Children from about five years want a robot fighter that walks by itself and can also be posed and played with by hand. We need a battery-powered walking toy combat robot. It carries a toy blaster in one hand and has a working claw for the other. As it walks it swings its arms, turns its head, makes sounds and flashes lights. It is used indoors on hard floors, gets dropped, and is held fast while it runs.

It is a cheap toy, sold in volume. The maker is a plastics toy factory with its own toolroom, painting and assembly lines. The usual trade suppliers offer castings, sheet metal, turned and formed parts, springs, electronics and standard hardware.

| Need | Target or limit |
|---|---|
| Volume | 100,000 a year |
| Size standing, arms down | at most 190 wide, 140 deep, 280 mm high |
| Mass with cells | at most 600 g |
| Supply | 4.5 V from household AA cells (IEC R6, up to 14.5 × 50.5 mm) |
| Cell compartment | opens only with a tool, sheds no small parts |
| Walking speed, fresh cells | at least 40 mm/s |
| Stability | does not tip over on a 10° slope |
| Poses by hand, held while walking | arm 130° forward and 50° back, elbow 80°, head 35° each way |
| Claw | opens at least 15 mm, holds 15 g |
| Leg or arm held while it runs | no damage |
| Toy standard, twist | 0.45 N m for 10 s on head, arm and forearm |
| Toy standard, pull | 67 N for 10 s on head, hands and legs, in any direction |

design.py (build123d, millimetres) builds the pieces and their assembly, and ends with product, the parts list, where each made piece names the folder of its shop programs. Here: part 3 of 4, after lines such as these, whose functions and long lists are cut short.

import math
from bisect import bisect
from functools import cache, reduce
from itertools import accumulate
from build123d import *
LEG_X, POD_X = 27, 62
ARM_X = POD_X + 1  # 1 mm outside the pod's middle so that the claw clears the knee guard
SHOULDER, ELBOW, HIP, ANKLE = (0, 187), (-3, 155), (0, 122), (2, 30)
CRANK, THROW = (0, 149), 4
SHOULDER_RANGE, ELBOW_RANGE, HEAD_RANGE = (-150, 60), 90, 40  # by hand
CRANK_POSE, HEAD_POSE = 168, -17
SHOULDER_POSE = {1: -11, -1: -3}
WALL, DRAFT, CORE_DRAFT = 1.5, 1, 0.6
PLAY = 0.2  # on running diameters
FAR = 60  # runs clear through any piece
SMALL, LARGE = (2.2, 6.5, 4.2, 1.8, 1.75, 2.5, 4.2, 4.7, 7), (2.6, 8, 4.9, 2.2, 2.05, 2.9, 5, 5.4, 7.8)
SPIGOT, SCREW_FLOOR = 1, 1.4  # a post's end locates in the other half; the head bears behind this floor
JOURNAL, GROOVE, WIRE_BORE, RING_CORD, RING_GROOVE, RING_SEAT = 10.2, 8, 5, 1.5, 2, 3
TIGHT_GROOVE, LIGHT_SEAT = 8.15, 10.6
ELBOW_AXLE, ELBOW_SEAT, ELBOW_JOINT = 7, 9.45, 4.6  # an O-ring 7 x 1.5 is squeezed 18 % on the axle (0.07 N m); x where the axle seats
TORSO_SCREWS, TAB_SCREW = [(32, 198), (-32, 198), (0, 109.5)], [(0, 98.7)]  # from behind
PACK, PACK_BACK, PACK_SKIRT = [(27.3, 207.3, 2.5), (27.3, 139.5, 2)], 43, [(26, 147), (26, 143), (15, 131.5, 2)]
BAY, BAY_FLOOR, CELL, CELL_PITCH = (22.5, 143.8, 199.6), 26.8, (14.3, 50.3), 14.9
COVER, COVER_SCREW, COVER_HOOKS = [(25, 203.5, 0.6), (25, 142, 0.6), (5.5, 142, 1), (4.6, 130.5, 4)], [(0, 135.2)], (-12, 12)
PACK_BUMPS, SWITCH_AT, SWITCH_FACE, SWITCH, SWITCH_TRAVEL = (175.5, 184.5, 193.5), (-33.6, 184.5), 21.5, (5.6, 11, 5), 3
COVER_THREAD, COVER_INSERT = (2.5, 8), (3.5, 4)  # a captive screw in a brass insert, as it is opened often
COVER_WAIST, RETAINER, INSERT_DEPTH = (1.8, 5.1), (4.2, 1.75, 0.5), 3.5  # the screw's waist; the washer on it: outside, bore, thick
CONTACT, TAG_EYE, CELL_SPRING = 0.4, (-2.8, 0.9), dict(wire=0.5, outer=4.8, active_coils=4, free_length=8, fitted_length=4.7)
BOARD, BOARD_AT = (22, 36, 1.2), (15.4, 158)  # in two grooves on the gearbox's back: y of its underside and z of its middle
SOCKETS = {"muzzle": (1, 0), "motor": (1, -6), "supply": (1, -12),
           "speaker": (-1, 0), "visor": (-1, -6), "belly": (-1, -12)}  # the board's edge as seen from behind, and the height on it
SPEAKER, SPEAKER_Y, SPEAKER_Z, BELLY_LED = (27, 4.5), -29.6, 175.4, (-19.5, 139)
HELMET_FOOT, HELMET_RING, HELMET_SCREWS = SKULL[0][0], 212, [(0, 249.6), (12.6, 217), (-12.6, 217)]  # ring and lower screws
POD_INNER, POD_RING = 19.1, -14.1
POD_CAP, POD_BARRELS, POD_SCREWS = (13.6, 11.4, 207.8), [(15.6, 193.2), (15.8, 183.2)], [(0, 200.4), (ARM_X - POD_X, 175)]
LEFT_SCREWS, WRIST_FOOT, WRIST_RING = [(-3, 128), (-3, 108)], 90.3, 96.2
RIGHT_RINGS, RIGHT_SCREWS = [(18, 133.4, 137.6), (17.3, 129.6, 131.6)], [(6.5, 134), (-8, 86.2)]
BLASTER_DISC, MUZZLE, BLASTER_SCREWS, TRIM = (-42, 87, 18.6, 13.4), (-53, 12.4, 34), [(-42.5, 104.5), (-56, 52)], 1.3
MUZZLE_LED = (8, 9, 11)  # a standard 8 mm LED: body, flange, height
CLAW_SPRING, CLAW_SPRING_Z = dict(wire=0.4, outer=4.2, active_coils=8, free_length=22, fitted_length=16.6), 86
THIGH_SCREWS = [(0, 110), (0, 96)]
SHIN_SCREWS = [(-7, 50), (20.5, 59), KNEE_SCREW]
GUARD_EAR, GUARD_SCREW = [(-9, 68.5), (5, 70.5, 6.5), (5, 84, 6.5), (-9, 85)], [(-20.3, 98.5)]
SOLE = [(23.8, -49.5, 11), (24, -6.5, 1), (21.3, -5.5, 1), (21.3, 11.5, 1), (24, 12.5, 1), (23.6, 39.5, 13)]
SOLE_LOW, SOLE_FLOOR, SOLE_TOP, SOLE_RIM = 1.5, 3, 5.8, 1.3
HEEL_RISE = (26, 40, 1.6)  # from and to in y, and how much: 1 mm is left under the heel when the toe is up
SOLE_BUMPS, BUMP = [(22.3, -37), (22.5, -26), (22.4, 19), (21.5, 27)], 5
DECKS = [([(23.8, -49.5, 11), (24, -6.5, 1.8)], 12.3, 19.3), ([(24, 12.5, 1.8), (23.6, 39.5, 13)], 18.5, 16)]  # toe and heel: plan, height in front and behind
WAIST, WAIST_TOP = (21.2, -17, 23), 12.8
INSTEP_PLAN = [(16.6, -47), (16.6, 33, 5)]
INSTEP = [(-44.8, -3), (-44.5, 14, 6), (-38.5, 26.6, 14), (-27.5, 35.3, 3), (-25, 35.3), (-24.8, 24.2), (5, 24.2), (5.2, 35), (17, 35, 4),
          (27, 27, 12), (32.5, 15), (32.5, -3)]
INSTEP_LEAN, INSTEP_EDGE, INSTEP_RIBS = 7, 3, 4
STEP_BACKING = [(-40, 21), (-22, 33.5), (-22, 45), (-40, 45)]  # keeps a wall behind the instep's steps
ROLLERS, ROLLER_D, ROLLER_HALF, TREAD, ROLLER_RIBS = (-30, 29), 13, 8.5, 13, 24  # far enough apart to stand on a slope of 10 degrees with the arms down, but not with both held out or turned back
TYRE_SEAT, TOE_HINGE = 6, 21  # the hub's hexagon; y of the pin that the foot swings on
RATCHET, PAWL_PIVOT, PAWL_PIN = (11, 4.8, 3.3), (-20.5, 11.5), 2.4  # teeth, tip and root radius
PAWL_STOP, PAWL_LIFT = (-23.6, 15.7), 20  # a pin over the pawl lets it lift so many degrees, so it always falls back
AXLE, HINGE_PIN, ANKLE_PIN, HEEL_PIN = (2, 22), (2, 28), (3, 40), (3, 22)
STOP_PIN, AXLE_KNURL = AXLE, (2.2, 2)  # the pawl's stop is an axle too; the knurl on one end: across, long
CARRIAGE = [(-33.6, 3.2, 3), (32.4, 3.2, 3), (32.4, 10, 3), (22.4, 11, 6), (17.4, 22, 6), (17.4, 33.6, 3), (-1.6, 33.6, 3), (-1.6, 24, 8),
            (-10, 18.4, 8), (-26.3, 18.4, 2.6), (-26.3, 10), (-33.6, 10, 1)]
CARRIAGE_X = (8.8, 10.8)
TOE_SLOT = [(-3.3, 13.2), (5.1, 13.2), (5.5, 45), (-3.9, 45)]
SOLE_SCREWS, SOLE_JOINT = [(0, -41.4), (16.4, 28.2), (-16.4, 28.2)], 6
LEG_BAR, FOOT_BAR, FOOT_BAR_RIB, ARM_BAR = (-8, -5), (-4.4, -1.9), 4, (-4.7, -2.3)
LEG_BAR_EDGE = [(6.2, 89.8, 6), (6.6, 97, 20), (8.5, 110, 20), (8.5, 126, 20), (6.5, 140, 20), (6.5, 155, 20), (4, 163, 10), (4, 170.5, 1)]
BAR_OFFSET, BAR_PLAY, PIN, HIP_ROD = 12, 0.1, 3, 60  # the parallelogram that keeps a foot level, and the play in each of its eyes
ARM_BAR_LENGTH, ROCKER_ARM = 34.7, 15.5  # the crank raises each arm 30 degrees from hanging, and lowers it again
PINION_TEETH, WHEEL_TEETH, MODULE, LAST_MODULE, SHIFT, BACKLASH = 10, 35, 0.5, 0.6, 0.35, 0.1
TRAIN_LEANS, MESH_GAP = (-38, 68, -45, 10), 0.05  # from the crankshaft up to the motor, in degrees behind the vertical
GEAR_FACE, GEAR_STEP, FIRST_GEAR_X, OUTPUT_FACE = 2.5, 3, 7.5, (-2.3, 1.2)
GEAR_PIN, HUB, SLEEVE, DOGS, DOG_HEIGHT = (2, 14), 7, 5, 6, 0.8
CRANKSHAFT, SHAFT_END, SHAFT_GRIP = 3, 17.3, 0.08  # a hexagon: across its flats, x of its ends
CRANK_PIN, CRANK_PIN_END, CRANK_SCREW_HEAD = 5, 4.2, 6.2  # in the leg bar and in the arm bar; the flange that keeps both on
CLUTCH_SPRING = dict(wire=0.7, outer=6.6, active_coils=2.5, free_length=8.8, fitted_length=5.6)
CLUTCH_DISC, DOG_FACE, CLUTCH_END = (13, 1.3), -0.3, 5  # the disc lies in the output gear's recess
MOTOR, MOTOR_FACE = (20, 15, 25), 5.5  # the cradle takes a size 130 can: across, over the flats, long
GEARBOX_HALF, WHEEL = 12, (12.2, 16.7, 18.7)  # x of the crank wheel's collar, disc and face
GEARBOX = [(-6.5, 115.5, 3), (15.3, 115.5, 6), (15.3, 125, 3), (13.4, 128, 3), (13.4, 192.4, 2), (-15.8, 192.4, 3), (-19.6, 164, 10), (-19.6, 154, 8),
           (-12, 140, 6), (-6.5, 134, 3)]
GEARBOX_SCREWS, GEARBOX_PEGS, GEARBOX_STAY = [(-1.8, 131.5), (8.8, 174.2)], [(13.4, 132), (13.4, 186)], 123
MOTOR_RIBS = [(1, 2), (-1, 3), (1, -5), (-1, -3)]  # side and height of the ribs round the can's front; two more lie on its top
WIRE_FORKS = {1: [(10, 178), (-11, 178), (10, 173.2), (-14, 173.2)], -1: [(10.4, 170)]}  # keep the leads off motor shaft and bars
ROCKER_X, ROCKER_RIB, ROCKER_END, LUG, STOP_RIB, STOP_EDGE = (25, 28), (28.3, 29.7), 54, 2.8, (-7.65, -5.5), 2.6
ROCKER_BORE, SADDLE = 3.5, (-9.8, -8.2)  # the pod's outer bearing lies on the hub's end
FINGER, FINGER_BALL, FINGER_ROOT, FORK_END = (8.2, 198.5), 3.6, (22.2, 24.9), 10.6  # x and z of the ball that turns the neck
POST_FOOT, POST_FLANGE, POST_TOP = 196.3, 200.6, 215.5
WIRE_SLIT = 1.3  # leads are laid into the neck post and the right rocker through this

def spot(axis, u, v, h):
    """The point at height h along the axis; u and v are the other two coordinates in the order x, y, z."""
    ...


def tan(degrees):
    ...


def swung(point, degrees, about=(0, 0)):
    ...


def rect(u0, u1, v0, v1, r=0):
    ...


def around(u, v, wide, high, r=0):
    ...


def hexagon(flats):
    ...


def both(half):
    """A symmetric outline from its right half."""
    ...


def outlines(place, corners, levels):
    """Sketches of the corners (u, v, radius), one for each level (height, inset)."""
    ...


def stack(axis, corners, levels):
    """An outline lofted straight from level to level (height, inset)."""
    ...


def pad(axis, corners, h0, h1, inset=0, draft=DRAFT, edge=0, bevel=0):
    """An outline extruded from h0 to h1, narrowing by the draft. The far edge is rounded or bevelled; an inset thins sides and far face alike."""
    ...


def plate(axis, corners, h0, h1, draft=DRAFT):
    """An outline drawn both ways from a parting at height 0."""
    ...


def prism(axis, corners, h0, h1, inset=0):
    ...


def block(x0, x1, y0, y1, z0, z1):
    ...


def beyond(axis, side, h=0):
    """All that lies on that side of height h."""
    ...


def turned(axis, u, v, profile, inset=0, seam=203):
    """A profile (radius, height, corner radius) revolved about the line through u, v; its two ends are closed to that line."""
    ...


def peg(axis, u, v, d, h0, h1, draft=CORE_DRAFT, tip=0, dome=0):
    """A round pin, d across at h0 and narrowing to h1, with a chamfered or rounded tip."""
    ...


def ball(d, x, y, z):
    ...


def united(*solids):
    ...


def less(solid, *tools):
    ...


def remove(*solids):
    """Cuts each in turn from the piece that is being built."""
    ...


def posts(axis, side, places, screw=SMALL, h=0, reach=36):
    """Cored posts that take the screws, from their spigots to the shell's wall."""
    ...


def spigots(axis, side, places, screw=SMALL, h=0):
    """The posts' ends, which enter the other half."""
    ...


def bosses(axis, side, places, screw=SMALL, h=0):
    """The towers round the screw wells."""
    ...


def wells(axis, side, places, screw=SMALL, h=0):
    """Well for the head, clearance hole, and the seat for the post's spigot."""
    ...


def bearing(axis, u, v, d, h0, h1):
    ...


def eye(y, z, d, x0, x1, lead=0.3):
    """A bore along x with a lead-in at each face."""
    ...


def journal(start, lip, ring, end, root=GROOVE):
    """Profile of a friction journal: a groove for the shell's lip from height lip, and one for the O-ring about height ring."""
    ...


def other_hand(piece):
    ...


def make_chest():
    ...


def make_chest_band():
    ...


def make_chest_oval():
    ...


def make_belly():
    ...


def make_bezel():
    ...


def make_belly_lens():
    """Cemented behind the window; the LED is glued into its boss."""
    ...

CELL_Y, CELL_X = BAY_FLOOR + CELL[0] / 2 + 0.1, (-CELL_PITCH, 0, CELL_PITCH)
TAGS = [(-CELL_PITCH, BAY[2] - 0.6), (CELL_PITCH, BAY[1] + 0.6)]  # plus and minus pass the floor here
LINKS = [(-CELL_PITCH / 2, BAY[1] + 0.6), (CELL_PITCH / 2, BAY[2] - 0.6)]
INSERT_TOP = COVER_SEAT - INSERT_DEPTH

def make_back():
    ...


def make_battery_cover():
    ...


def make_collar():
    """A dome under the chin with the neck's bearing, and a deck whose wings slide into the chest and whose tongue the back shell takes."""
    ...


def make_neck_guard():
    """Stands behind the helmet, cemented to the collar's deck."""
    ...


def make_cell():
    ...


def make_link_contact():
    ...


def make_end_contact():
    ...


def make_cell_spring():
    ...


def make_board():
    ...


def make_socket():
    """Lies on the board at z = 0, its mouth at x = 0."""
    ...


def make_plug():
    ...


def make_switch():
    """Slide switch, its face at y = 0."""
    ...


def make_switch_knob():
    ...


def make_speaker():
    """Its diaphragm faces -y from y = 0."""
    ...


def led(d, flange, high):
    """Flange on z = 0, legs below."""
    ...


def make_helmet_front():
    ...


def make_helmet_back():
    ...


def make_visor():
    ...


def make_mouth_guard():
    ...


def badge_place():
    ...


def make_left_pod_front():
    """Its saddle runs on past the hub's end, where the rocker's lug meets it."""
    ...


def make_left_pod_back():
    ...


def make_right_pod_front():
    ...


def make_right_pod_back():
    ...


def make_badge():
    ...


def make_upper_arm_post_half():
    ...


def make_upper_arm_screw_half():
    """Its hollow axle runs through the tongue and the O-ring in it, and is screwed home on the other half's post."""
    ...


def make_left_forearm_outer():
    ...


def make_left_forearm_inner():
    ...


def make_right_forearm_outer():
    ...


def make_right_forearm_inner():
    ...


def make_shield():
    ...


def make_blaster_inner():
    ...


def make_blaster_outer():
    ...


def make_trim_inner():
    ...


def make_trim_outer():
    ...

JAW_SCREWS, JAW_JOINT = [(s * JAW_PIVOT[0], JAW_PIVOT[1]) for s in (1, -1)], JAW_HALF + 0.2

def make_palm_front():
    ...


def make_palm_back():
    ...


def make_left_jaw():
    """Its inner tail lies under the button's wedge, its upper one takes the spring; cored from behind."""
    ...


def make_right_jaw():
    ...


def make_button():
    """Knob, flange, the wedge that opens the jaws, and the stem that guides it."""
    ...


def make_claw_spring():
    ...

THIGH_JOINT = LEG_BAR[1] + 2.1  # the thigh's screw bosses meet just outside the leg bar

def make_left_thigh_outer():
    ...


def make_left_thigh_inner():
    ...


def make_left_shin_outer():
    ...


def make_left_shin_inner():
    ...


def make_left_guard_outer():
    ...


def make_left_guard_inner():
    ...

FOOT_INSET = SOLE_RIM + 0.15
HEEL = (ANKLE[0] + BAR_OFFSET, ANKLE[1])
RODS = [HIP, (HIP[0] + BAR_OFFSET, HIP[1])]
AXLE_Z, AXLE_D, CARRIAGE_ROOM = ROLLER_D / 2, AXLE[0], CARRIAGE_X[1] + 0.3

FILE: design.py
@cache
def foot_skin(inset):
    """Sloping toe and heel decks, the low waist between them, and the tall instep cut to its side outline."""
    foot, decks = SOLE_FLOOR - 1 - inset, []
    for plan, front, rear in DECKS:
        slope, bevel = (rear - front) / (plan[1][1] - plan[0][1]), 1.4 - 0.6 * inset
        rim = lambda x, y, drop: Vector(x, y, foot if drop is None else front + slope * (y - plan[0][1]) - drop)
        side = FOOT_INSET + inset
        decks.append(Solid.make_loft(outlines(rim, both(plan), [(None, side), (inset + bevel, side + 0.4), (inset, side + 0.4 + bevel)]), ruled=True))
    waist = pad("z", rect(FOOT_INSET - WAIST[0], WAIST[0] - FOOT_INSET, *WAIST[1:]), foot, WAIST_TOP, inset, 2)
    instep = (stack("z", both(INSTEP_PLAN), [(foot, inset), (40, inset + 38 * tan(INSTEP_LEAN))]) & prism("x", INSTEP, -30, 30, inset)).solid()
    flanks = instep.faces().sort_by(Axis.X)
    instep = instep.fillet(INSTEP_EDGE - inset,
                           [edge for face in (flanks[0], flanks[-1])
                            for edge in face.edges() if edge.center().Y < -25.2 - inset and edge.center().Z > SOLE_FLOOR])
    return united(*decks, waist, instep)


def foot_windows():
    """The carriage's opening, the slot for ankle pin and toe peg, and the steps on the instep."""
    steps = [c for k in range(INSTEP_RIBS) for c in ((-35.3 + 2.6 * k, 27.2 + 1.95 * k), (-32.8 + 2.6 * k, 27.2 + 1.95 * k))]
    return [pad("z", rect(-CARRIAGE_ROOM - 0.2, CARRIAGE_ROOM + 0.2, -8, HEEL[0] + 4.6, 1), 22, 45, draft=-CORE_DRAFT), prism("x", TOE_SLOT, -16.2, 16.2),
            prism("x", [*steps[:-1], (-23, steps[-1][1]), (-23, 45), (steps[0][0] - 0.3, 45)], -5.5, 5.5)]


def heel_ramp(level):
    """What lies under the rising heel of a face at that height."""
    start, end, rise = HEEL_RISE
    return prism("x", [(start - (end - start) / rise, level - 1), (2 * end - start, level + 2 * rise), (2 * end - start, level - 1)], -30, 30)


@cache
def make_left_foot():
    with BuildPart() as foot:
        add(foot_skin(0))
        add([peg("z", *p, BUMP, SOLE_FLOOR - 0.5, 11, 1, dome=2.2) for p in SOLE_BUMPS])
        add(prism("z", rect(-0.3, 0.3, -43.5, -37), 13.5, 30).cut(foot_skin(0.3)), mode=Mode.SUBTRACT)  # seam of the toe cap
        keepers = [peg("z", s * 13, TOE_HINGE, 2.8, AXLE_Z + AXLE_D / 2 + 0.15, 40, -CORE_DRAFT) for s in (1, -1)]  # hold the hinge pin in the sole's cradles
        rests = [peg("z", s * 10.4, ROLLERS[0], 2.8, CARRIAGE[-1][1], 40, -CORE_DRAFT) for s in (1, -1)]  # lie on the carriage while the toe is down
        backing = prism("x", STEP_BACKING, -7, 7)
        remove(*less(foot_skin(WALL), backing, *keepers, *rests, *posts("z", 1, SOLE_SCREWS, h=SOLE_JOINT, reach=34)).solids(),
               beyond("z", -1, SOLE_FLOOR), heel_ramp(SOLE_FLOOR), *foot_windows())
    return foot.part


def sole_window(top=SOLE_FLOOR + 0.5):
    return pad("z", rect(-CARRIAGE_ROOM, CARRIAGE_ROOM, ROLLERS[0] - 7.2, ROLLERS[1] + 6.6, 1), 0, top, draft=-DRAFT)


@cache
def make_left_sole():
    """With the foot it swings on the hinge pin; the carriage stands in its window."""
    y, r, end = TOE_HINGE, AXLE_D / 2, HINGE_PIN[1] / 2 + 0.2
    with BuildPart() as sole:
        add([pad("z", both(SOLE), SOLE_TOP, SOLE_LOW, bevel=0.6),
             *(peg("z", *p, BUMP + 2 * FOOT_INSET, SOLE_TOP, SOLE_LOW + 0.6, 1) for p in SOLE_BUMPS)])
        tray = united(stack("z", both(SOLE), [(SOLE_FLOOR, SOLE_RIM + 0.05), (SOLE_TOP + 1, SOLE_RIM - 0.05)]),
                      *(peg("z", *p, BUMP + 0.3, SOLE_FLOOR, 8, -1) for p in SOLE_BUMPS))
        remove(tray.cut(heel_ramp(SOLE_FLOOR)), sole_window(SOLE_TOP))
        add([pad("z", rect(s * (CARRIAGE_ROOM - 0.05), s * (end + 1.3), y - r - 1.3, y + r + 1.3), SOLE_FLOOR - 0.5, AXLE_Z + r, draft=CORE_DRAFT)
             for s in (1, -1)])
        add(prism("x", [(y - r - 0.1, AXLE_Z - r - 0.08, r), (y + r + 0.1, AXLE_Z - r - 0.08, r), (y + r + 0.2, AXLE_Z + 5),
                        (y - r - 0.2, AXLE_Z + 5)], -end, end), mode=Mode.SUBTRACT)
        add([peg("z", *p, SMALL[8] + 0.1, SOLE_FLOOR - 0.5, SOLE_JOINT) for p in SOLE_SCREWS])
        add([pad("z", rect(s * (CARRIAGE_ROOM + 0.1), s * (CARRIAGE_ROOM + 2.2), u - 2, u + 2), SOLE_FLOOR - 0.5, AXLE_Z + 1.6, draft=CORE_DRAFT)
             for u in ROLLERS for s in (1, -1)])  # end stops of the axles
        remove(*wells("z", -1, SOLE_SCREWS, h=SOLE_JOINT), sole_window())
        add(heel_ramp(SOLE_LOW), mode=Mode.SUBTRACT)
    return sole.part


@cache
def make_carriage_plate():
    """Two of them carry the rollers; sole and foot shut them in, and the axles are pressed into them. Its faces are at x = 0 and its thickness."""
    with BuildPart() as side:
        add(pad("x", CARRIAGE, 0, CARRIAGE_X[1] - CARRIAGE_X[0]))
        holes = [*(((y, AXLE_Z), AXLE_D - 0.02) for y in (*ROLLERS, TOE_HINGE)), (HEEL, PIN - 0.03), (ANKLE, PIN + BAR_PLAY),
                 (PAWL_PIVOT, PAWL_PIN + PLAY), (PAWL_STOP, STOP_PIN[0] - 0.02), ((4, 14), 11)]
        add([bearing("x", *place, d, -1, 3) for place, d in holes], mode=Mode.SUBTRACT)
    return side.part


@cache
def make_roller():
    """Ratchet wheel and the hexagon hub for the tyre, about the x axis."""
    (teeth, tip, root), side = RATCHET, TREAD - ROLLER_HALF
    with BuildPart() as roller:
        add(stack("x", hexagon(TYRE_SEAT), [(side + 0.5, 0), (0.5 - ROLLER_HALF, 0.13), (-ROLLER_HALF, 0.6)]))
        add(stack("x", [swung((radius, 0), 90 + (k + at) * 360 / teeth) for k in range(teeth) for at, radius in ((0, root), (0.02, tip), (0.2, tip))],
                  [(side, 0), (ROLLER_HALF, 0.06)]))
        add(turned("x", 0, 0, [(AXLE_D / 2 + 0.22, -ROLLER_HALF - 1), (AXLE_D / 2 + 0.08, side), (AXLE_D / 2 + 0.14, ROLLER_HALF + 1)]),
            mode=Mode.SUBTRACT)
    return roller.part


@cache
def make_tyre():
    """Ribbed, and stretched 5 % over the roller's hub."""
    r, low, top = ROLLER_D / 2, 0.8 - ROLLER_HALF, TREAD - ROLLER_HALF
    ribs = [swung((r - depth, 0), (k + at) * 360 / ROLLER_RIBS - 90) for k in range(ROLLER_RIBS)
            for at, depth in ((-0.2, -0.009), (0.2, -0.009), (0.36, 0.45), (0.64, 0.45))]
    with BuildPart() as tyre:
        add(stack("x", ribs, [(low, 0.07), (-2, 0), (top, 0.07)]))
        add(stack("x", hexagon(0.95 * TYRE_SEAT), [(top + 0.5, 0), (low - 0.5, 0.13)]), mode=Mode.SUBTRACT)
    return tyre.part


@cache
def make_pawl():
    """Lies on the front ratchet by its weight, and the tooth's push draws it in; its origin is its pivot."""
    y, z = ROLLERS[0] - PAWL_PIVOT[0], ROLLER_D / 2 + RATCHET[2] - PAWL_PIVOT[1]
    with BuildPart() as pawl:
        add(prism("x", [(y + 0.15, z + 0.3), (y + 0.15, z + 3.4, 0.5), (2, 2.2, 2), (2, -1.9, 2), (-2, -1.7, 1), (-5.2, -0.2), (y + 1.8, z + 1.5)],
                  TREAD - ROLLER_HALF + 0.6, ROLLER_HALF - 0.4))
        add(turned("x", 0, 0, [(PAWL_PIN / 2 - 0.07, -CARRIAGE_X[1]), (PAWL_PIN / 2, -ROLLER_HALF), (PAWL_PIN / 2 + 0.25, -ROLLER_HALF),
                               (PAWL_PIN / 2 + 0.45, ROLLER_HALF - 2), (PAWL_PIN / 2 + 0.4, ROLLER_HALF), (PAWL_PIN / 2, ROLLER_HALF),
                               (PAWL_PIN / 2 - 0.07, CARRIAGE_X[1])]))
    return pawl.part


@cache
def make_leg_bar():
    """Swings on the hip rod; its slot takes the crank pin, and its top meets the hip's stops. Its lead-ins face both ways."""
    half, r = (LEG_BAR[1] - LEG_BAR[0]) / 2, (CRANK_PIN + PLAY) / 2
    with BuildPart() as bar:
        add(prism("x", both(LEG_BAR_EDGE), -half, half))
        add(stack("x", rect(-r, r, CRANK[1] - THROW - r - 0.3, CRANK[1] + THROW + r + 0.3, r - 0.06),
                  [(-half - 0.1, -0.4), (0.3 - half, 0), (half - 0.3, 0), (half + 0.1, -0.4)]), mode=Mode.SUBTRACT)
        remove(eye(*HIP, PIN + BAR_PLAY, -half, half), *(eye(*p, SMALL[8] + 0.2, -half, half) for p in THIGH_SCREWS))
    return bar.part


@cache
def make_foot_bar():
    """Hangs on the rear hip rod and keeps the carriage level; its origin is the heel pin."""
    length, r, (inner, outer) = math.dist(HIP, ANKLE), (PIN + BAR_PLAY) / 2, FOOT_BAR
    with BuildPart() as bar:
        add(prism("x", both([(3.2, -3.2, 3), (3.2, 3, 3), (2, 9, 5), (2, length - 9, 5), (3.2, length - 3, 3), (3.2, length + 3.2, 3)]), inner, outer))
        add(pad("x", rect(-1, 1, 2, length - 4, 0.6), outer - 0.5, outer + FOOT_BAR_RIB, draft=CORE_DRAFT))
        add(turned("x", 0, 0, [(2.7, -8.6), (2.85, inner + 1), (2.6, 8.6)]))
        remove(eye(0, length, 2 * r, inner, outer, 0.5), turned("x", 0, 0, [(r + 0.06, -9), (r, inner + 1), (r + 0.12, 9)]))
    return bar.part


@cache
def make_arm_bar():
    """Its eye, at the origin, rides on the crank pin; its own pin turns the shoulder rocker."""
    inner, outer = ARM_BAR
    with BuildPart() as bar:
        add(prism("x", both([(3.6, -3.6, 3.5), (3.6, 3, 4), (2.4, 8, 8), (2.4, ARM_BAR_LENGTH + 2.4, 2.3)]), inner, outer))
        add(peg("x", 0, ARM_BAR_LENGTH, PIN + 0.03, outer - 0.5, ROCKER_X[1] - LEG_X, 0.5, tip=0.5))
        add(eye(0, 0, CRANK_PIN_END + PLAY, inner, outer), mode=Mode.SUBTRACT)
    return bar.part


def make_right_thigh_outer():
    return other_hand(make_left_thigh_outer())


def make_right_thigh_inner():
    return other_hand(make_left_thigh_inner())


def make_right_shin_outer():
    return other_hand(make_left_shin_outer())


def make_right_shin_inner():
    return other_hand(make_left_shin_inner())


def make_right_guard_outer():
    return other_hand(make_left_guard_outer())


def make_right_guard_inner():
    return other_hand(make_left_guard_inner())


def make_right_foot():
    return other_hand(make_left_foot())


def make_right_sole():
    return other_hand(make_left_sole())


# Drive
def train():
    """Centres of crankshaft, last, second and first gear, and motor."""
    places = [CRANK]
    for lean, module in zip(TRAIN_LEANS, (LAST_MODULE, MODULE, MODULE, MODULE)):
        y, z = places[-1]
        places.append(swung((y, z + module * (PINION_TEETH + WHEEL_TEETH) / 2 + MESH_GAP * (module == MODULE)), -lean, (y, z)))
    return places


AXLES = train()
GEAR_X = [FIRST_GEAR_X - GEAR_STEP * k for k in (2, 1, 0)]  # inner face of each stepped gear's wheel
GEAR_ENDS = [(-2.6, GEAR_FACE + 0.2), (-GEAR_STEP - 0.2, GEAR_FACE + 0.2), (-GEAR_STEP - 0.2, GEAR_FACE + 0.2)]
GEAR_ENDS[0] = (OUTPUT_FACE[0] - 0.2 - GEAR_X[0], GEAR_FACE + 0.2)

def teeth(count, module, x0, x1):
    """Involute teeth about the x axis, the first one toward +y."""
    shift, pitch = SHIFT if count == PINION_TEETH else -SHIFT, count * module / 2
    base, tip, root = pitch * math.cos(math.radians(20)), pitch + module * (1 + shift) - 0.04, pitch - module * (1.25 - shift)
    involute = lambda r: (t := math.sqrt(max(r * r / base ** 2 - 1, 0))) - math.atan(t)
    half = lambda r: math.degrees((module * (math.pi / 2 + 2 * shift * tan(20)) - BACKLASH / 2) / (2 * pitch) + involute(pitch) - involute(r))
    low, edges = max(root, base), []
    at = lambda r, degrees: Vector(x0, *swung((r, 0), degrees))
    for middle in (k * 360 / count for k in range(count)):
        for way in (-1, 1):
            edges.append(Edge.make_three_point_arc(*(at(r, middle + way * half(r)) for r in (low, (low + tip) / 2, tip))))
            if root < low:
                edges.append(Edge.make_line(at(root, middle + way * half(low)), at(low, middle + way * half(low))))
        edges += [Edge.make_line(at(tip, middle - half(tip)), at(tip, middle + half(tip))),
                  Edge.make_line(at(root, middle + half(low)), at(root, middle + 360 / count - half(low)))]
    return Solid.extrude(Face(Wire(edges)), (x1 - x0, 0, 0))


@cache
def make_pinion():
    with BuildPart() as pinion:
        add(teeth(PINION_TEETH, MODULE, 0, GEAR_STEP))
        add(turned("x", 0, 0, [(1.3, -0.05), (0.955, 0.3), (0.955, 4)]), mode=Mode.SUBTRACT)  # pressed on the knurl of the motor's 2 mm shaft
    return pinion.part


def stepped_gear(module, ends):
    with BuildPart() as gear:
        add([teeth(WHEEL_TEETH, MODULE, 0, GEAR_FACE), teeth(PINION_TEETH, module, ends[0], 0), peg("x", 0, 0, 4.4, 1, ends[1])])
        add(turned("x", 0, 0, [(6.6, 1.4), (6.7, 3)]).cut(peg("x", 0, 0, 4.6, 1, 4, 2)), mode=Mode.SUBTRACT)  # web
        add(bearing("x", 0, 0, GEAR_PIN[0] + 0.1, -6, 6), mode=Mode.SUBTRACT)
    return gear.part


@cache
def make_stepped_gear():
    return stepped_gear(MODULE, GEAR_ENDS[1])


@cache
def make_last_gear():
    return stepped_gear(LAST_MODULE, GEAR_ENDS[0])


def dogs(grow=0):
    """Radial ridges with flanks of 45 degrees; under overload the gear rides off them against its spring."""
    x = DOG_FACE
    ridge = [(x + 0.1, -1.3 - grow), (x + 0.1, 1.3 + grow), (x - DOG_HEIGHT - grow, 0.4 + grow), (x - DOG_HEIGHT - grow, -0.4 - grow)]
    return [Rot(k * 360 / DOGS, 0, 0) * prism("y", ridge, 4.1 - 4 * grow, 6 + 4 * grow) for k in range(DOGS)]


@cache
def make_output_gear():
    """Turns and slides on the clutch's round sleeve."""
    with BuildPart() as gear:
        add(teeth(WHEEL_TEETH, LAST_MODULE, *OUTPUT_FACE))
        remove(turned("x", 0, 0, [(8, DOG_FACE), (8.1, 2)]), *dogs(0.04), bearing("x", 0, 0, SLEEVE + 0.12, -5, 5))
    return gear.part


@cache
def make_clutch():
    """Pressed on the crankshaft's hexagon; its sleeve carries the output gear and the spring."""
    r, rim, back = SLEEVE / 2, CLUTCH_DISC[0] / 2, DOG_FACE + CLUTCH_DISC[1]
    with BuildPart() as clutch:
        add(turned("x", 0, 0, [(r - 0.3, SPRING_SEAT + 0.4), (r - 0.06, SPRING_SEAT + 0.7), (r, DOG_FACE), (rim, DOG_FACE), (rim, back), (3.2, back),
                               (3.15, CLUTCH_END)]))
        add(dogs())
        add(stack("x", hexagon(CRANKSHAFT), [(SPRING_SEAT, -0.12), (DOG_FACE - 0.6, -0.04), (DOG_FACE, SHAFT_GRIP / 2), (DOG_FACE + 2.8, SHAFT_GRIP / 2),
                                             (DOG_FACE + 3.4, -0.04), (CLUTCH_END + 0.5, -0.08)]), mode=Mode.SUBTRACT)
    return clutch.part


def crankshaft_profile():
    r = CRANKSHAFT / math.sqrt(3)
    return [(r - 0.45, -SHAFT_END), (r, 0.5 - SHAFT_END), (r, SHAFT_END - 0.5), (r - 0.45, SHAFT_END)]


@cache
def make_crankshaft():
    with BuildPart() as shaft:
        add(prism("x", hexagon(CRANKSHAFT), -SHAFT_END, SHAFT_END))
        add(turned("x", 0, 0, [(r + 0.01, x) for r, x in crankshaft_profile()]), mode=Mode.INTERSECT)
    return shaft.part


def crank_wheel(hub_end):
    """Disc with the stepped crank pin, a collar, and the hub that runs in the gearbox wall. Its blind hexagon clocks it and stops it on the shaft."""
    (collar, disc, face), step, end = WHEEL, LEG_X + LEG_BAR[1] + 0.15, LEG_X + ARM_BAR[1] + 0.2
    with BuildPart() as wheel:
        add(turned("x", 0, 0, [(HUB / 2 - 0.2, hub_end), (HUB / 2 - 0.08, hub_end + 0.2), (HUB / 2, collar), (HUB / 2 + 0.7, collar),
                               (HUB / 2 + 0.8, disc), (THROW + 3, disc), (THROW + 2.95, face)]))
        add([peg("x", 0, THROW, CRANK_PIN + 0.04, face - 0.5, step, 0.5, tip=0.25), peg("x", 0, THROW, CRANK_PIN_END + 0.03, step - 0.5, end, 0.5, tip=0.3)])
        remove(stack("x", hexagon(CRANKSHAFT), [(hub_end - 0.1, -0.45), (hub_end + 0.4, -0.12), (collar - 0.6, -0.04), (collar, SHAFT_GRIP / 2 - 0.005),
                                                (SHAFT_END, SHAFT_GRIP / 2 + 0.005)]),
               peg("x", 0, THROW, SMALL[4] + 0.06, end + 0.1, end - SMALL[1] - 0.7))
    return wheel.part


SPRING_SEAT = OUTPUT_FACE[0] - CLUTCH_SPRING["fitted_length"]


@cache
def make_left_crank_wheel():
    return crank_wheel(CLUTCH_END)


@cache
def make_right_crank_wheel():
    return other_hand(crank_wheel(-SPRING_SEAT))


def gear_pin_x(k):
    return GEAR_X[k] + sum(GEAR_ENDS[k]) / 2 - GEAR_PIN[1] / 2 - 0.3


def motor_pocket(inset, h0, h1):
    """The outline of a 130 can, grown by the wall less the inset."""
    grow = 0.1 + WALL - inset
    return peg("x", *AXLES[4], MOTOR[0] + 2 * grow + 0.35, h0, h1, 0.5) & pad("x", around(*AXLES[4], 40, MOTOR[1] + 2 * grow + 0.35), h0, h1,
        draft=0.5)


@cache
def gearbox_skin(side, inset):
    shell = pad("x", GEARBOX, -side * (1 + inset), side * GEARBOX_HALF, inset, CORE_DRAFT, bevel=0.8)
    return shell if side > 0 else shell.fuse(motor_pocket(inset, -2, MOTOR_FACE - MOTOR[2] - 0.1 - WALL + inset))


def gearbox_openings():
    """Seats for the back shell's two pegs and the belly's one, and the board's grooves."""
    (wide, high, thick), (y, z), front = BOARD, BOARD_AT, GEARBOX[0][0]
    return [*(bearing("y", 0, level, 3.2, rear - 2.2, rear + 2) for rear, level in GEARBOX_PEGS), bearing("y", 0, GEARBOX_STAY, 2.8, front - 2, front + 2.2),
            plate("x", rect(y - 0.12, y + thick + 0.12, z - high / 2 - 0.15, z + high / 2 + 0.15), -wide / 2 - 0.05, wide / 2 + 0.05, 0.5)]


def gearbox_half(side, towers):
    with BuildPart() as case:
        add([gearbox_skin(side, 0), pad("x", rect(SPEAKER_Y + SPEAKER[1], -17.5, SPEAKER_Z - 1, SPEAKER_Z + 1), -side * 0.5, side * 5)])  # this rib holds the speaker
        y, z = BOARD_AT
        add([pad("x", rect(y - 3, y + BOARD[2] + 1.5, z + s * (BOARD[1] / 2 - 1.1), z + s * (BOARD[1] / 2 + 1.5)), -side * 0.5, side * (GEARBOX_HALF + 0.3),
                 draft=CORE_DRAFT) for s in (1, -1)])  # rails for the board
        add([pad("x", around(u, level + s * 1.15, 3, 1.3), side * (GEARBOX_HALF - 0.5), side * (GEARBOX_HALF + 3.4)) for u, level in WIRE_FORKS[side]
             for s in (1, -1)])
        remove(less(gearbox_skin(side, WALL), *towers), beyond("x", -side), *gearbox_openings())
        for k, place in enumerate(AXLES[1:4]):  # bosses that take the gear pins and set the gears' planes
            face, end = GEAR_X[k] + GEAR_ENDS[k][side > 0] + side * 0.12, gear_pin_x(k) + GEAR_PIN[1] * (side > 0) + side * 0.1
            add(peg("x", *place, 3.8, face, side * (GEARBOX_HALF - 0.5), -CORE_DRAFT))
            if abs(end) > GEARBOX_HALF - 0.9:
                add(peg("x", *place, 4.4, side * (GEARBOX_HALF - 0.5), end + side * 1.1))
            add(peg("x", *place, GEAR_PIN[0] + 0.1, face - side * 0.01, end), mode=Mode.SUBTRACT)
        add([peg("x", *HIP, 6.6, side * (GEARBOX_HALF - 1), side * (LEG_X + LEG_BAR[0] - 0.15)),
             peg("x", *RODS[1], 5.2, side * (GEARBOX_HALF - 1), side * (GEARBOX_HALF + 1.4))])
        remove(bearing("x", *CRANK, HUB + PLAY, -20, 20),
               *(turned("x", *place, [(PIN / 2 - 0.025, 0), (PIN / 2 - 0.025, side * (GEARBOX_HALF + 1)),
                                      (PIN / 2 + 0.25, side * (GEARBOX_HALF + 1.3)), (PIN / 2 + 0.33, side * 20)]) for place in RODS))
    return case.part


@cache
def make_left_gearbox():
    y, z = AXLES[4]
    with BuildPart() as case:
        add(gearbox_half(1, posts("x", 1, GEARBOX_SCREWS)))
        add(spigots("x", 1, GEARBOX_SCREWS))
        ribs = [rect(y + s * 5, y + 16.5 if s > 0 else y - 12, z + rise - 0.55, z + rise + 0.55) for s, rise in MOTOR_RIBS]
        ribs += [around(y + s * 3.5, z + MOTOR[1] / 2, 1.1, 2) for s in (1, -1)]
        can = peg("x", y, z, MOTOR[0] + 0.02, MOTOR_FACE + 0.05, 1, -0.5) & pad("x", around(y, z, 30, MOTOR[1] + 0.02), MOTOR_FACE + 0.05, 1, draft=-0.5)
        gears = turned("x", y, z, [(MOTOR[0] / 2 - 1.2, 0), (MOTOR[0] / 2 - 1.3, 12)]) & prism("x", around(y, z - 4, 30, 21), 0, 12)
        lead_in = turned("x", y, z, [(MOTOR[0] / 2 + 0.8, 2), (MOTOR[0] / 2 - 0.2, 3)])
        add([less(pad("x", corners, 2.2, 11, draft=-0.5), can, gears, lead_in) for corners in ribs])  # they centre the can's front, and stop its face
        add(bearing("x", y, z, 3, 0, 20), mode=Mode.SUBTRACT)
    return case.part


@cache
def make_right_gearbox():
    with BuildPart() as case:
        add(gearbox_half(-1, bosses("x", -1, GEARBOX_SCREWS)))
        remove(*wells("x", -1, GEARBOX_SCREWS), motor_pocket(WALL, 1, -3))
        remove(bearing("x", *AXLES[4], 10.3, -18, -30), prism("x", around(*AXLES[4], 17, 5, 1), -18, -30))  # end bell and tags
    return case.part


def make_motor():
    """Can of a 130 motor, its front face at x = 0."""
    with BuildPart() as can:
        add(bearing("x", 0, 0, MOTOR[0], -MOTOR[2], 0) & block(-30, 0, -11, 11, -MOTOR[1] / 2, MOTOR[1] / 2))
        add([bearing("x", 0, 0, 6, 0, 1.6), bearing("x", 0, 0, 10, -MOTOR[2] - 2, -MOTOR[2])])
        add(bearing("x", 0, 0, 2.06, -MOTOR[2], 2), mode=Mode.SUBTRACT)
    return can.part


def make_motor_shaft():
    with BuildPart() as shaft:
        add(peg("x", 0, 0, 2, 0.1 - MOTOR[2], 9.5, 0, tip=0.2))
    return shaft.part


def make_capacitor():
    """Ceramic disc, its legs on the motor's tags."""
    back = -MOTOR[2] - 2.1
    with BuildPart() as capacitor:
        add(turned("x", 0, 0, [(2.3, back, 0.8), (2.3, back - 2, 0.8)]))
        add([bearing("y", back - 1, 0, 0.5, -7, 7), *(bearing("x", s * 6.8, 0, 0.6, back - 1.4, -MOTOR[2]) for s in (1, -1))])
    return capacitor.part


def crank_pin(side, crank):
    return swung((CRANK[0], CRANK[1] + side * THROW), crank, CRANK)


def rocker_eye(side, crank=CRANK_POSE):
    """Where the arm bar meets its rocker: ahead of the left shoulder and behind the right, so that both arms rise together."""
    y, z = crank_pin(side, crank)
    span = math.dist((y, z), SHOULDER)
    bend = math.degrees(math.acos((span ** 2 + ROCKER_ARM ** 2 - ARM_BAR_LENGTH ** 2) / (2 * span * ROCKER_ARM)))
    return swung((SHOULDER[0] + (y - SHOULDER[0]) * ROCKER_ARM / span, SHOULDER[1] + (z - SHOULDER[1]) * ROCKER_ARM / span), -side * bend, SHOULDER)


def rocker_core(side):
    """What the side core draws out along the hub: the bore, open for wires on the right, and all of the end ring but the lug that stops the arm."""
    z, (forward, back) = SHOULDER[1], SHOULDER_RANGE
    lug = [swung((-2, STOP_EDGE), back), swung((-9, STOP_EDGE), back), swung((0, 12), 160), swung((0, 9), forward), swung((0, 2), forward)]
    ring = peg("x", *SHOULDER, 14, ROCKER_END, ROCKER_END + FAR, -1).cut(prism("x", [(u, z + v) for u, v in lug], ROCKER_END - 1, ROCKER_END + LUG))
    return ring.fuse(peg("x", *SHOULDER, ROCKER_BORE, ROCKER_X[0] + side * WALL, ROCKER_END + 2 * LUG, -CORE_DRAFT))


def rocker_eye_core(side):
    """The side core that forms the eye and its lead-in."""
    r, (inner, outer) = (PIN + PLAY) / 2, ROCKER_X
    return turned("x", *rocker_eye(side), [(r + 1, inner - FAR), (r + 0.55, inner), (r + 0.02, inner + 0.55), (r, outer + 0.3)])


def rocker(side):
    """Hub through the torso wall and the lever that the arm bar works, drawn at +x."""
    (y, z), (inner, outer), r, tip = rocker_eye(side), ROCKER_X, JOURNAL / 2, -side * 3.3
    with BuildPart() as part:
        add(turned("x", *SHOULDER, [(0, inner - 0.15), (6.6, inner), (6.6, outer + 0.05), (GROOVE / 2, outer + 0.1), (GROOVE / 2, ROCKER_RIB[1] + 0.2),
                                    *journal(ROCKER_RIB[1] + 0.25, POD_X - POD_INNER, POD_X + POD_RING, ROCKER_END + LUG, TIGHT_GROOVE)]))
        add(prism("x", [(0, SHOULDER[1] + 5), (y + tip, z + 2.6, 3), (y + tip, z - 3.3, 3.2), (0, z - 3.6)], inner - 1, outer + 1)
            & plate("y", rect(inner + 0.05, outer - 0.05, 160, 200), -25, 25, 0.5))
        remove(rocker_core(side), rocker_eye_core(side))
    return part.part


@cache
def make_left_rocker():
    (x, z), (inner, outer), (near, far) = FINGER, ROCKER_X, FINGER_ROOT
    with BuildPart() as part:
        add(rocker(1))
        add(plate("y", [(inner + 0.3, SHOULDER[1] + 2.6), (outer - 0.1, SHOULDER[1] + 2.6), (outer - 0.1, SHOULDER[1] + 5.6), (far, SHOULDER[1] + 8.8),
                        (far, z + 2.4), (near, z + 2.4), (near, SHOULDER[1] + 7)], -2.6, 2.6))
        add([turned("x", 0, z, [(1, x), (1.1, x + 3.5), (2, near + 1)]), ball(FINGER_BALL, x, 0, z)])
    return part.part


@cache
def make_right_rocker():
    with BuildPart() as part:
        add(rocker(-1))
        add(pad("y", rect(ROCKER_X[0] - 1, ROCKER_END + LUG + 1, SHOULDER[1], SHOULDER[1] + WIRE_SLIT), -0.5, -9, draft=-DRAFT), mode=Mode.SUBTRACT)
    return other_hand(part.part)


def post_core():
    """Wire bore and the seat of the visor's 5 mm LED."""
    return turned("z", 0, 0, [(1.8, POST_FOOT - 1), (WIRE_BORE / 2 - 0.3, POST_TOP - 1), (2.95, POST_TOP - 1), (2.97, POST_TOP),
                              (3.6, POST_TOP + FAR)])


@cache
def make_neck_post():
    """Runs in the collar; its fork takes the left rocker's ball."""
    gap = FINGER_BALL / 2 + 0.08
    with BuildPart() as post:
        add(turned("z", 0, 0, [(0, POST_FOOT - 0.1), (4, POST_FOOT), (4, POST_FLANGE - 1.4), (6.2, POST_FLANGE - 1.3), (6.2, POST_FLANGE - 0.05),
                               *journal(POST_FLANGE, HELMET_FOOT, HELMET_RING, POST_TOP)]))
        add(pad("x", rect(-gap - 1.6, gap + 1.6, POST_FOOT + 0.3, POST_FLANGE - 0.2), 0.5, FORK_END, draft=CORE_DRAFT))
        remove(pad("x", rect(-gap, gap, POST_FOOT - 1, POST_FLANGE + 0.6), 6.05, 20, draft=-0.5), post_core(),
               pad("x", around(0, POST_TOP - 10, WIRE_SLIT, 24), -0.5, -9, draft=-DRAFT))
    return post.part


def make_o_ring(bore=GROOVE):
    """About the z axis."""
    with BuildPart() as ring:
        Torus((bore + RING_CORD) / 2, RING_CORD / 2)
    return ring.part


def coil(spring):
    with BuildPart() as part:
        add(bearing("z", 0, 0, spring["outer"], 0, spring["fitted_length"]))
        add(bearing("z", 0, 0, spring["outer"] - 2 * spring["wire"], -1, FAR), mode=Mode.SUBTRACT)
    return part.part


def make_clutch_spring():
    return coil(CLUTCH_SPRING)


def dowel(d, length):
    """ISO 2338, from z = 0 up."""
    with BuildPart() as pin:
        add(turned("z", 0, 0, [(0.4 * d, 0), (d / 2, 0.1 * d), (d / 2, length - 0.1 * d), (0.4 * d, length)]))
    return pin.part


def make_insert():
    with BuildPart() as insert:
        add(bearing("z", 0, 0, COVER_INSERT[0], -COVER_INSERT[1], 0))
        add(bearing("z", 0, 0, COVER_THREAD[0], -FAR, 1), mode=Mode.SUBTRACT)
    return insert.part


def make_cover_screw():
    """Its waist lets it back out of the insert while the washer keeps it in the cover."""
    (d, length), (waist, free) = COVER_THREAD, COVER_WAIST
    with BuildPart() as screw:
        add(turned("z", 0, 0, [(d / 2 - 0.3, -length), (d / 2, 0.3 - length), (d / 2, -free), (waist / 2, -free), (waist / 2, 0), (d, 0), (d, 0.9),
                               (0.6 * d, 2.1)]))
        add([block(-a, a, -b, b, 0.9, 3) for a, b in ((0.5 * d, 0.12 * d), (0.12 * d, 0.5 * d))], mode=Mode.SUBTRACT)
    return screw.part


def make_retainer():
    """The screw is driven through it once; it then grips the waist, and meets the cover as the thread leaves the insert."""
    outside, bore, thick = RETAINER
    with BuildPart() as washer:
        add(bearing("z", 0, 0, outside, 0, thick))
        add(bearing("z", 0, 0, bore, -1, 1), mode=Mode.SUBTRACT)
    return washer.part


def make_crank_screw():
    with BuildPart() as screw:
        add([tapping_screw(SMALL), bearing("z", 0, 0, CRANK_SCREW_HEAD, 0, 0.6)])
    return screw.part


def tapping_screw(screw):
    d, length, head, high = screw[:4]
    with BuildPart() as part:
        add(turned("z", 0, 0, [(0.1 * d, -length), (d / 2, 0.8 * d - length), (d / 2, 0), (head / 2, 0), (head / 2, 0.55 * high), (head / 3, high)]))
        add([block(-a, a, -b, b, high - 0.45 * d, high + 1) for a, b in ((0.5 * d, 0.12 * d), (0.12 * d, 0.5 * d))], mode=Mode.SUBTRACT)
    return part.part


def hinge(pivot, degrees):
    return Pos(0, *pivot) * Rot(degrees, 0, 0) * Pos(0, -pivot[0], -pivot[1])


def leg_angle(crank):
    """Positive with the foot back."""
    y, z = swung((0, THROW), crank)
    return math.degrees(math.atan2(-y, CRANK[1] - HIP[1] + z))


def lean(foot, head):
    """The turn about x that lays the z axis along the line between two places."""
    return math.degrees(math.atan2(foot[0] - head[0], head[1] - foot[1]))


def rocker_swing(side):
    """How far a rocker turns each way from its pose in one turn of the crank."""
    angles = [lean(SHOULDER, rocker_eye(side, crank)) - lean(SHOULDER, rocker_eye(side)) for crank in range(0, 360, 2)]
    return min(angles), max(angles)


def gear_angles():
    """Each wheel turned so that its teeth mesh with those below."""
    angles = [CRANK_POSE]
    for (y0, z0), (y1, z1) in zip(AXLES, AXLES[1:]):
        way = math.degrees(math.atan2(z1 - z0, y1 - y0))
        angles.append(way + 180 + 180 / PINION_TEETH - (angles[-1] - way) * WHEEL_TEETH / PINION_TEETH)
    return angles


def facing(axis, side, u, v, h):
    """A place whose z points along that axis."""
    return Plane(spot(axis, u, v, h), z_dir=spot(axis, 0, 0, side)).location


def screws(frame, axis, side, places, h=0):
    return [frame * facing(axis, side, *p, h + side * (SPIGOT + SCREW_FLOOR)) for p in places]


def at(frame, x, y, z):
    return [round(c, 3) for c in (frame * Pos(x, y, z)).position]


def way(frame, x, y, z):
    return [round(a - b, 4) for a, b in zip((frame * Pos(x, y, z)).position, frame.position)]


SIDES = {"left": 1, "right": -1}
LEG_POSE = {s: leg_angle(CRANK_POSE + 90 - 90 * s) for s in (1, -1)}
LEG = {s: Pos(s * LEG_X, 0, 0) * hinge(HIP, LEG_POSE[s]) for s in (1, -1)}
FOOT = {s: Pos(Vector(at(LEG[s], 0, *ANKLE)) - Vector(0, *ANKLE)) for s in (1, -1)}
BAR = {s: FOOT[s] * Pos(0, *HEEL) * Rot(LEG_POSE[s] + math.degrees(math.atan2(ANKLE[0] - HIP[0], HIP[1] - ANKLE[1])), 0, 0) * Rot(0, 0, 90 - 90 * s)
       for s in (1, -1)}
LINK = {s: Pos(s * LEG_X, *crank_pin(s, CRANK_POSE)) * Rot(lean(crank_pin(s, CRANK_POSE), rocker_eye(s)), 0, 0) * Rot(0, 0, 90 - 90 * s) for s in (1, -1)}
PODS, ARM = ({s: hinge(SHOULDER, SHOULDER_POSE[s]) * Pos(s * x, 0, 0) for s in (1, -1)} for x in (POD_X, ARM_X))
CLAW = ARM[1] * Pos(0, ELBOW[0], 0)
NECK_SWING = [math.degrees(math.atan2(swung((0, FINGER[1] - SHOULDER[1]), angle)[0], FINGER[0])) for angle in rocker_swing(1)[::-1]]
HEAD, GEAR_POSE = Rot(0, 0, HEAD_POSE), gear_angles()
SHAFT, CAN = Pos(0, *CRANK) * Rot(CRANK_POSE, 0, 0), Pos(MOTOR_FACE, *AXLES[4])
BOARD_PLACE = Plane((0, *BOARD_AT), (-1, 0, 0), (0, 1, 0)).location
MOUTHS = {name: BOARD_PLACE * Pos(s * BOARD[0] / 2, v, BOARD[2]) * Rot(0, 0, 90 - 90 * s) for name, (s, v) in SOCKETS.items()}
CELL_LOW, CELL_TOP, SEAT = BAY[1] + CONTACT, BAY[2] - CONTACT, CELL_SPRING["fitted_length"]
SMALL_SCREWS = {
    "tab": screws(Location(), "y", 1, TAB_SCREW), "gearbox": screws(Location(), "x", -1, GEARBOX_SCREWS),
    "helmet": screws(HEAD, "y", 1, HELMET_SCREWS),
    **{f"{n} thigh": screws(LEG[s], "x", -s, THIGH_SCREWS, s * THIGH_JOINT) for n, s in SIDES.items()},
    **{f"{n} shin": screws(LEG[s], "x", -s, SHIN_SCREWS) for n, s in SIDES.items()},
    **{f"{n} guard": screws(LEG[s], "x", -s, GUARD_SCREW) for n, s in SIDES.items()},
    **{f"{n} sole": screws(FOOT[s], "z", -1, SOLE_SCREWS, SOLE_JOINT) for n, s in SIDES.items()},
    **{f"{n} pod": screws(PODS[s], "y", 1, [(s * x, z) for x, z in POD_SCREWS]) for n, s in SIDES.items()},
    **{f"{n} elbow": screws(ARM[s], "x", -1, [ELBOW], ELBOW_JOINT) for n, s in SIDES.items()},
    "left forearm": screws(ARM[1], "x", -1, LEFT_SCREWS), "right forearm": screws(ARM[-1], "x", 1, RIGHT_SCREWS),
    "blaster": screws(ARM[-1], "x", 1, BLASTER_SCREWS), "palm": screws(CLAW, "y", 1, JAW_SCREWS, JAW_JOINT)}


if __name__ == "__main__":
    small_screw, large_screw, o_ring, cell, cell_spring = tapping_screw(SMALL), tapping_screw(LARGE), make_o_ring(), make_cell(), make_cell_spring()
    link, terminal, socket, plug = make_link_contact(), make_end_contact(), make_socket(), make_plug()
    elbow_ring, crank_screw = make_o_ring(ELBOW_AXLE), make_crank_screw()
    gear_pin, hip_rod, axle, hinge_pin, ankle_pin, heel_pin, stop_pin = (dowel(*size)
        for size in (GEAR_PIN, (PIN, HIP_ROD), AXLE, HINGE_PIN, ANKLE_PIN, HEEL_PIN, STOP_PIN))
    assembly = Compound(children=[
        Location() * make_back(),  # Back shell-1
        Location() * make_chest(),  # Chest-1
        Location() * make_chest_band(),  # Chest band-1
        Location() * make_chest_oval(),  # Chest oval-1
        Location() * make_belly(),  # Belly shell-1
        Location() * make_bezel(),  # Bezel-1
        Location() * make_belly_lens(),  # Belly lens-1
        Location() * make_collar(),  # Collar-1
        Location() * make_neck_guard(),  # Neck guard-1
        Location() * make_battery_cover(),  # Battery cover-1
        facing("y", 1, *COVER_SCREW[0], INSERT_TOP) * make_insert(),  # Cover insert-1
        facing("y", 1, *COVER_SCREW[0], INSERT_TOP) * make_retainer(),  # Retaining washer-1
        facing("y", 1, *COVER_SCREW[0], PACK_BACK) * make_cover_screw(),  # Cover screw-1
        *[place * large_screw for place in screws(Location(), "y", 1, TORSO_SCREWS)],  # Torso screw
        *[place * small_screw for places in SMALL_SCREWS.values() for place in places],  # Screw
        *[facing("z", s, x, CELL_Y, CELL_LOW + SEAT if s > 0 else CELL_TOP - SEAT) * cell for x, s in zip(CELL_X, (1, -1, 1))],  # Cell
        *[facing("z", s, x, CELL_Y, CELL_LOW if s > 0 else CELL_TOP) * cell_spring for x, s in zip(CELL_X, (1, -1, 1))],  # Cell spring
        *[Pos(x, BAY_FLOOR, z) * Rot(0, turn, 0) * link for (x, _), z, turn in zip(LINKS, BAY[1:], (0, 180))],  # Link contact
        *[Pos(x, BAY_FLOOR, z) * Rot(0, turn, 0) * terminal for (x, _), z, turn in zip(TAGS, BAY[:0:-1], (180, 0))],  # End contact
        BOARD_PLACE * make_board(),  # Sound board-1
        *[place * socket for place in MOUTHS.values()],  # Socket
        *[place * plug for place in MOUTHS.values()],  # Plug
        Pos(SWITCH_AT[0], SWITCH_FACE - WALL, SWITCH_AT[1]) * make_switch(),  # Switch-1
        Pos(SWITCH_AT[0], SWITCH_FACE - WALL, SWITCH_AT[1] - SWITCH_TRAVEL / 2) * make_switch_knob(),  # Switch knob-1
        Pos(0, SPEAKER_Y, SPEAKER_Z) * make_speaker(),  # Speaker-1
        Pos(0, BELLY_LED[0] + 1, BELLY_LED[1]) * Rot(90, 0, 0) * led(3, 3.8, 5.16),  # Belly LED-1
        Location() * make_left_gearbox(),  # Left gearbox half-1
        Location() * make_right_gearbox(),  # Right gearbox half-1
        CAN * make_motor(),  # Motor-1
        CAN * make_motor_shaft(),  # Motor shaft-1
        CAN * make_capacitor(),  # Capacitor-1
        Pos(FIRST_GEAR_X - 0.2, *AXLES[4]) * Rot(GEAR_POSE[4], 0, 0) * make_pinion(),  # Pinion-1
        *[Pos(GEAR_X[k - 1], *AXLES[k]) * Rot(GEAR_POSE[k], 0, 0) * make_stepped_gear() for k in (3, 2)],  # Stepped gear
        Pos(GEAR_X[0], *AXLES[1]) * Rot(GEAR_POSE[1], 0, 0) * make_last_gear(),  # Last gear-1
        *[facing("x", 1, *AXLES[k + 1], gear_pin_x(k)) * gear_pin for k in range(3)],  # Gear pin
        SHAFT * make_output_gear(),  # Output gear-1
        SHAFT * make_clutch(),  # Clutch-1
        facing("x", 1, *CRANK, SPRING_SEAT) * make_clutch_spring(),  # Clutch spring-1
        SHAFT * make_crankshaft(),  # Crankshaft-1
        SHAFT * make_left_crank_wheel(),  # Left crank wheel-1
        SHAFT * Rot(180, 0, 0) * make_right_crank_wheel(),  # Right crank wheel-1
        *[facing("x", 1, *place, -HIP_ROD / 2) * hip_rod for place in RODS],  # Hip rod
        *[LEG[s] * Pos(s * sum(LEG_BAR) / 2, 0, 0) * make_leg_bar() for s in (1, -1)],  # Leg bar
        *[BAR[s] * make_foot_bar() for s in (1, -1)],  # Foot bar
        *[LINK[s] * make_arm_bar() for s in (1, -1)],  # Arm bar
        *[LINK[s] * facing("x", 1, 0, 0, ARM_BAR[1] + 0.2) * crank_screw for s in (1, -1)],  # Crank screw
        LEG[1] * make_left_thigh_outer(),  # Left outer thigh-1
        LEG[1] * make_left_thigh_inner(),  # Left inner thigh-1
        LEG[-1] * make_right_thigh_outer(),  # Right outer thigh-1
        LEG[-1] * make_right_thigh_inner(),  # Right inner thigh-1
        LEG[1] * make_left_shin_outer(),  # Left outer shin-1
        LEG[1] * make_left_shin_inner(),  # Left inner shin-1
        LEG[-1] * make_right_shin_outer(),  # Right outer shin-1
        LEG[-1] * make_right_shin_inner(),  # Right inner shin-1
        LEG[1] * make_left_guard_outer(),  # Left outer knee guard-1
        LEG[1] * make_left_guard_inner(),  # Left inner knee guard-1
        LEG[-1] * make_right_guard_outer(),  # Right outer knee guard-1
        LEG[-1] * make_right_guard_inner(),  # Right inner knee guard-1
        *[LEG[s] * facing("x", 1, *ANKLE, -ANKLE_PIN[1] / 2) * ankle_pin for s in (1, -1)],  # Ankle pin
        FOOT[1] * make_left_foot(),  # Left foot-1
        FOOT[-1] * make_right_foot(),  # Right foot-1
        FOOT[1] * make_left_sole(),  # Left sole-1
        FOOT[-1] * make_right_sole(),  # Right sole-1
        *[FOOT[s] * facing("x", 1, *HEEL, -HEEL_PIN[1] / 2) * heel_pin for s in (1, -1)],  # Heel pin
        *[FOOT[s] * Pos(0, y, AXLE_Z) * make_roller() for s in (1, -1) for y in ROLLERS],  # Roller
        *[FOOT[s] * Pos(0, y, AXLE_Z) * make_tyre() for s in (1, -1) for y in ROLLERS],  # Tyre
        *[FOOT[s] * facing("x", 1, y, AXLE_Z, -AXLE[1] / 2) * axle for s in (1, -1) for y in ROLLERS],  # Axle
        *[FOOT[s] * facing("x", 1, TOE_HINGE, AXLE_Z, -HINGE_PIN[1] / 2) * hinge_pin for s in (1, -1)],  # Hinge pin
        *[FOOT[s] * Pos(x, 0, 0) * make_carriage_plate() for s in (1, -1) for x in (-CARRIAGE_X[1], CARRIAGE_X[0])],  # Carriage plate
        *[FOOT[s] * Pos(0, *PAWL_PIVOT) * make_pawl() for s in (1, -1)],  # Pawl
        *[FOOT[s] * facing("x", 1, *PAWL_STOP, -STOP_PIN[1] / 2) * stop_pin for s in (1, -1)],  # Pawl stop
        Location() * make_neck_post(),  # Neck post-1
        Pos(0, 0, POST_TOP - 1) * led(5, 5.8, 8.6),  # Visor LED-1
        HEAD * make_helmet_front(),  # Helmet front-1
        HEAD * make_helmet_back(),  # Helmet back-1
        HEAD * make_visor(),  # Visor-1
        HEAD * make_mouth_guard(),  # Mouth guard-1
        Location() * make_left_rocker(),  # Left rocker-1
        Location() * make_right_rocker(),  # Right rocker-1
        *[place * o_ring for place in (*(facing("x", 1, *SHOULDER, s * (POD_X + POD_RING)) for s in (1, -1)), Pos(0, 0, HELMET_RING), CLAW * Pos(0, 0, WRIST_RING))],  # Friction ring
        PODS[1] * make_left_pod_front(),  # Left pod front-1
        PODS[1] * make_left_pod_back(),  # Left pod back-1
        PODS[-1] * make_right_pod_front(),  # Right pod front-1
        PODS[-1] * make_right_pod_back(),  # Right pod back-1
        *[PODS[s] * badge_place() * make_badge() for s in (1, -1)],  # Badge
        *[ARM[s] * make_upper_arm_post_half() for s in (1, -1)],  # Upper arm post half
        *[ARM[s] * make_upper_arm_screw_half() for s in (1, -1)],  # Upper arm screw half
        *[ARM[s] * facing("x", 1, *ELBOW, 0) * elbow_ring for s in (1, -1)],  # Elbow ring

        ARM[1] * make_left_forearm_outer(),  # Left outer forearm-1
        ARM[1] * make_left_forearm_inner(),  # Left inner forearm-1
        CLAW * make_palm_front(),  # Claw front-1
        CLAW * make_palm_back(),  # Claw back-1
        CLAW * make_left_jaw(),  # Outer jaw-1
        CLAW * make_right_jaw(),  # Inner jaw-1
        CLAW * make_button(),  # Claw button-1
        CLAW * facing("x", 1, 0, CLAW_SPRING_Z, -CLAW_SPRING["fitted_length"] / 2) * make_claw_spring(),  # Claw spring-1
        ARM[-1] * make_right_forearm_outer(),  # Right outer forearm-1
        ARM[-1] * make_right_forearm_inner(),  # Right inner forearm-1
        ARM[-1] * make_shield(),  # Arm shield-1
        ARM[-1] * make_blaster_outer(),  # Outer blaster half-1
        ARM[-1] * make_blaster_inner(),  # Inner blaster half-1
        ARM[-1] * make_trim_outer(),  # Outer blaster cowl-1
        ARM[-1] * make_trim_inner(),  # Inner blaster cowl-1
        ARM[-1] * Pos(0, MUZZLE[0], MUZZLE[2] + 7.5) * Rot(180, 0, 0) * led(*MUZZLE_LED),  # Muzzle LED-1
    ])

    GREEN, WHITE, BLACK, GREY = "#35d22c plastic", "#ececf0 plastic", "#17171a plastic", "#6b6b72 plastic"
    SILVER, RED, NATURAL = "silver paint", "#a01018 clear", "#f2efe2 plastic"
    MOULDED = {
        ("ABS", GREEN): ["Back shell", "Chest", "Bezel", "Mouth guard",
                         *(f"{n} {p}" for n in ("Left", "Right") for p in ("pod front", "pod back", "outer shin", "inner shin"))],
        ("ABS", WHITE): ["Chest band", "Chest oval", "Belly shell", "Helmet front", "Helmet back",
                         *(f"{n} {p}" for n in ("Left", "Right") for p in ("outer knee guard", "inner knee guard", "foot"))],
        ("ABS", BLACK): ["Collar", "Neck guard", "Battery cover", "Upper arm post half", "Upper arm screw half", "Outer blaster half",
                         "Inner blaster half",
                         *(f"{n} {p}" for n in ("Left", "Right") for p in ("gearbox half", "outer thigh", "inner thigh", "sole"))],
        ("ABS", SILVER): ["Badge", "Arm shield", "Outer blaster cowl", "Inner blaster cowl",
                          *(f"{n} {p} forearm" for n in ("Left", "Right") for p in ("outer", "inner"))],
        ("ABS", GREY): ["Claw front", "Claw back", "Outer jaw", "Inner jaw"], ("ABS", NATURAL): ["Neck post"], ("PC", RED): ["Visor", "Belly lens"],
        ("HDPE", NATURAL): ["Roller"], ("TPE", BLACK): ["Tyre"],
        ("PA6", NATURAL): ["Pinion", "Last gear", "Clutch", "Left crank wheel", "Right crank wheel"], ("acetal (POM)", BLACK): ["Claw button"],
        ("acetal (POM)", NATURAL): ["Stepped gear", "Output gear", "Foot bar", "Arm bar", "Carriage plate", "Pawl", "Left rocker",
                                    "Right rocker"]}
    MADE = {**MOULDED, ("cold-heading steel C10C", "nickel"): ["Crankshaft"], ("brass C260", "nickel"): ["Link contact", "End contact"],
            ("spring steel", "nickel"): ["Cell spring"], ("spring steel", "steel"): ["Clutch spring", "Claw spring", "Leg bar"],
            ("FR4", "green"): ["Sound board"]}
    MOTOR_NAME, SWITCH_NAME = "DC motor size 130 with knurled shaft, 4.5 V, 8000 rpm at 1 mN m", "slide switch SS12, 6 V 1 A"
    BOUGHT = {
        "Torso screw": {"bought": f"TAPPING {LARGE[0]}x{LARGE[1]}"}, "Screw": {"bought": f"TAPPING {SMALL[0]}x{SMALL[1]}"},
        "Cell": {"bought": "CELL AA", "grams": 23},
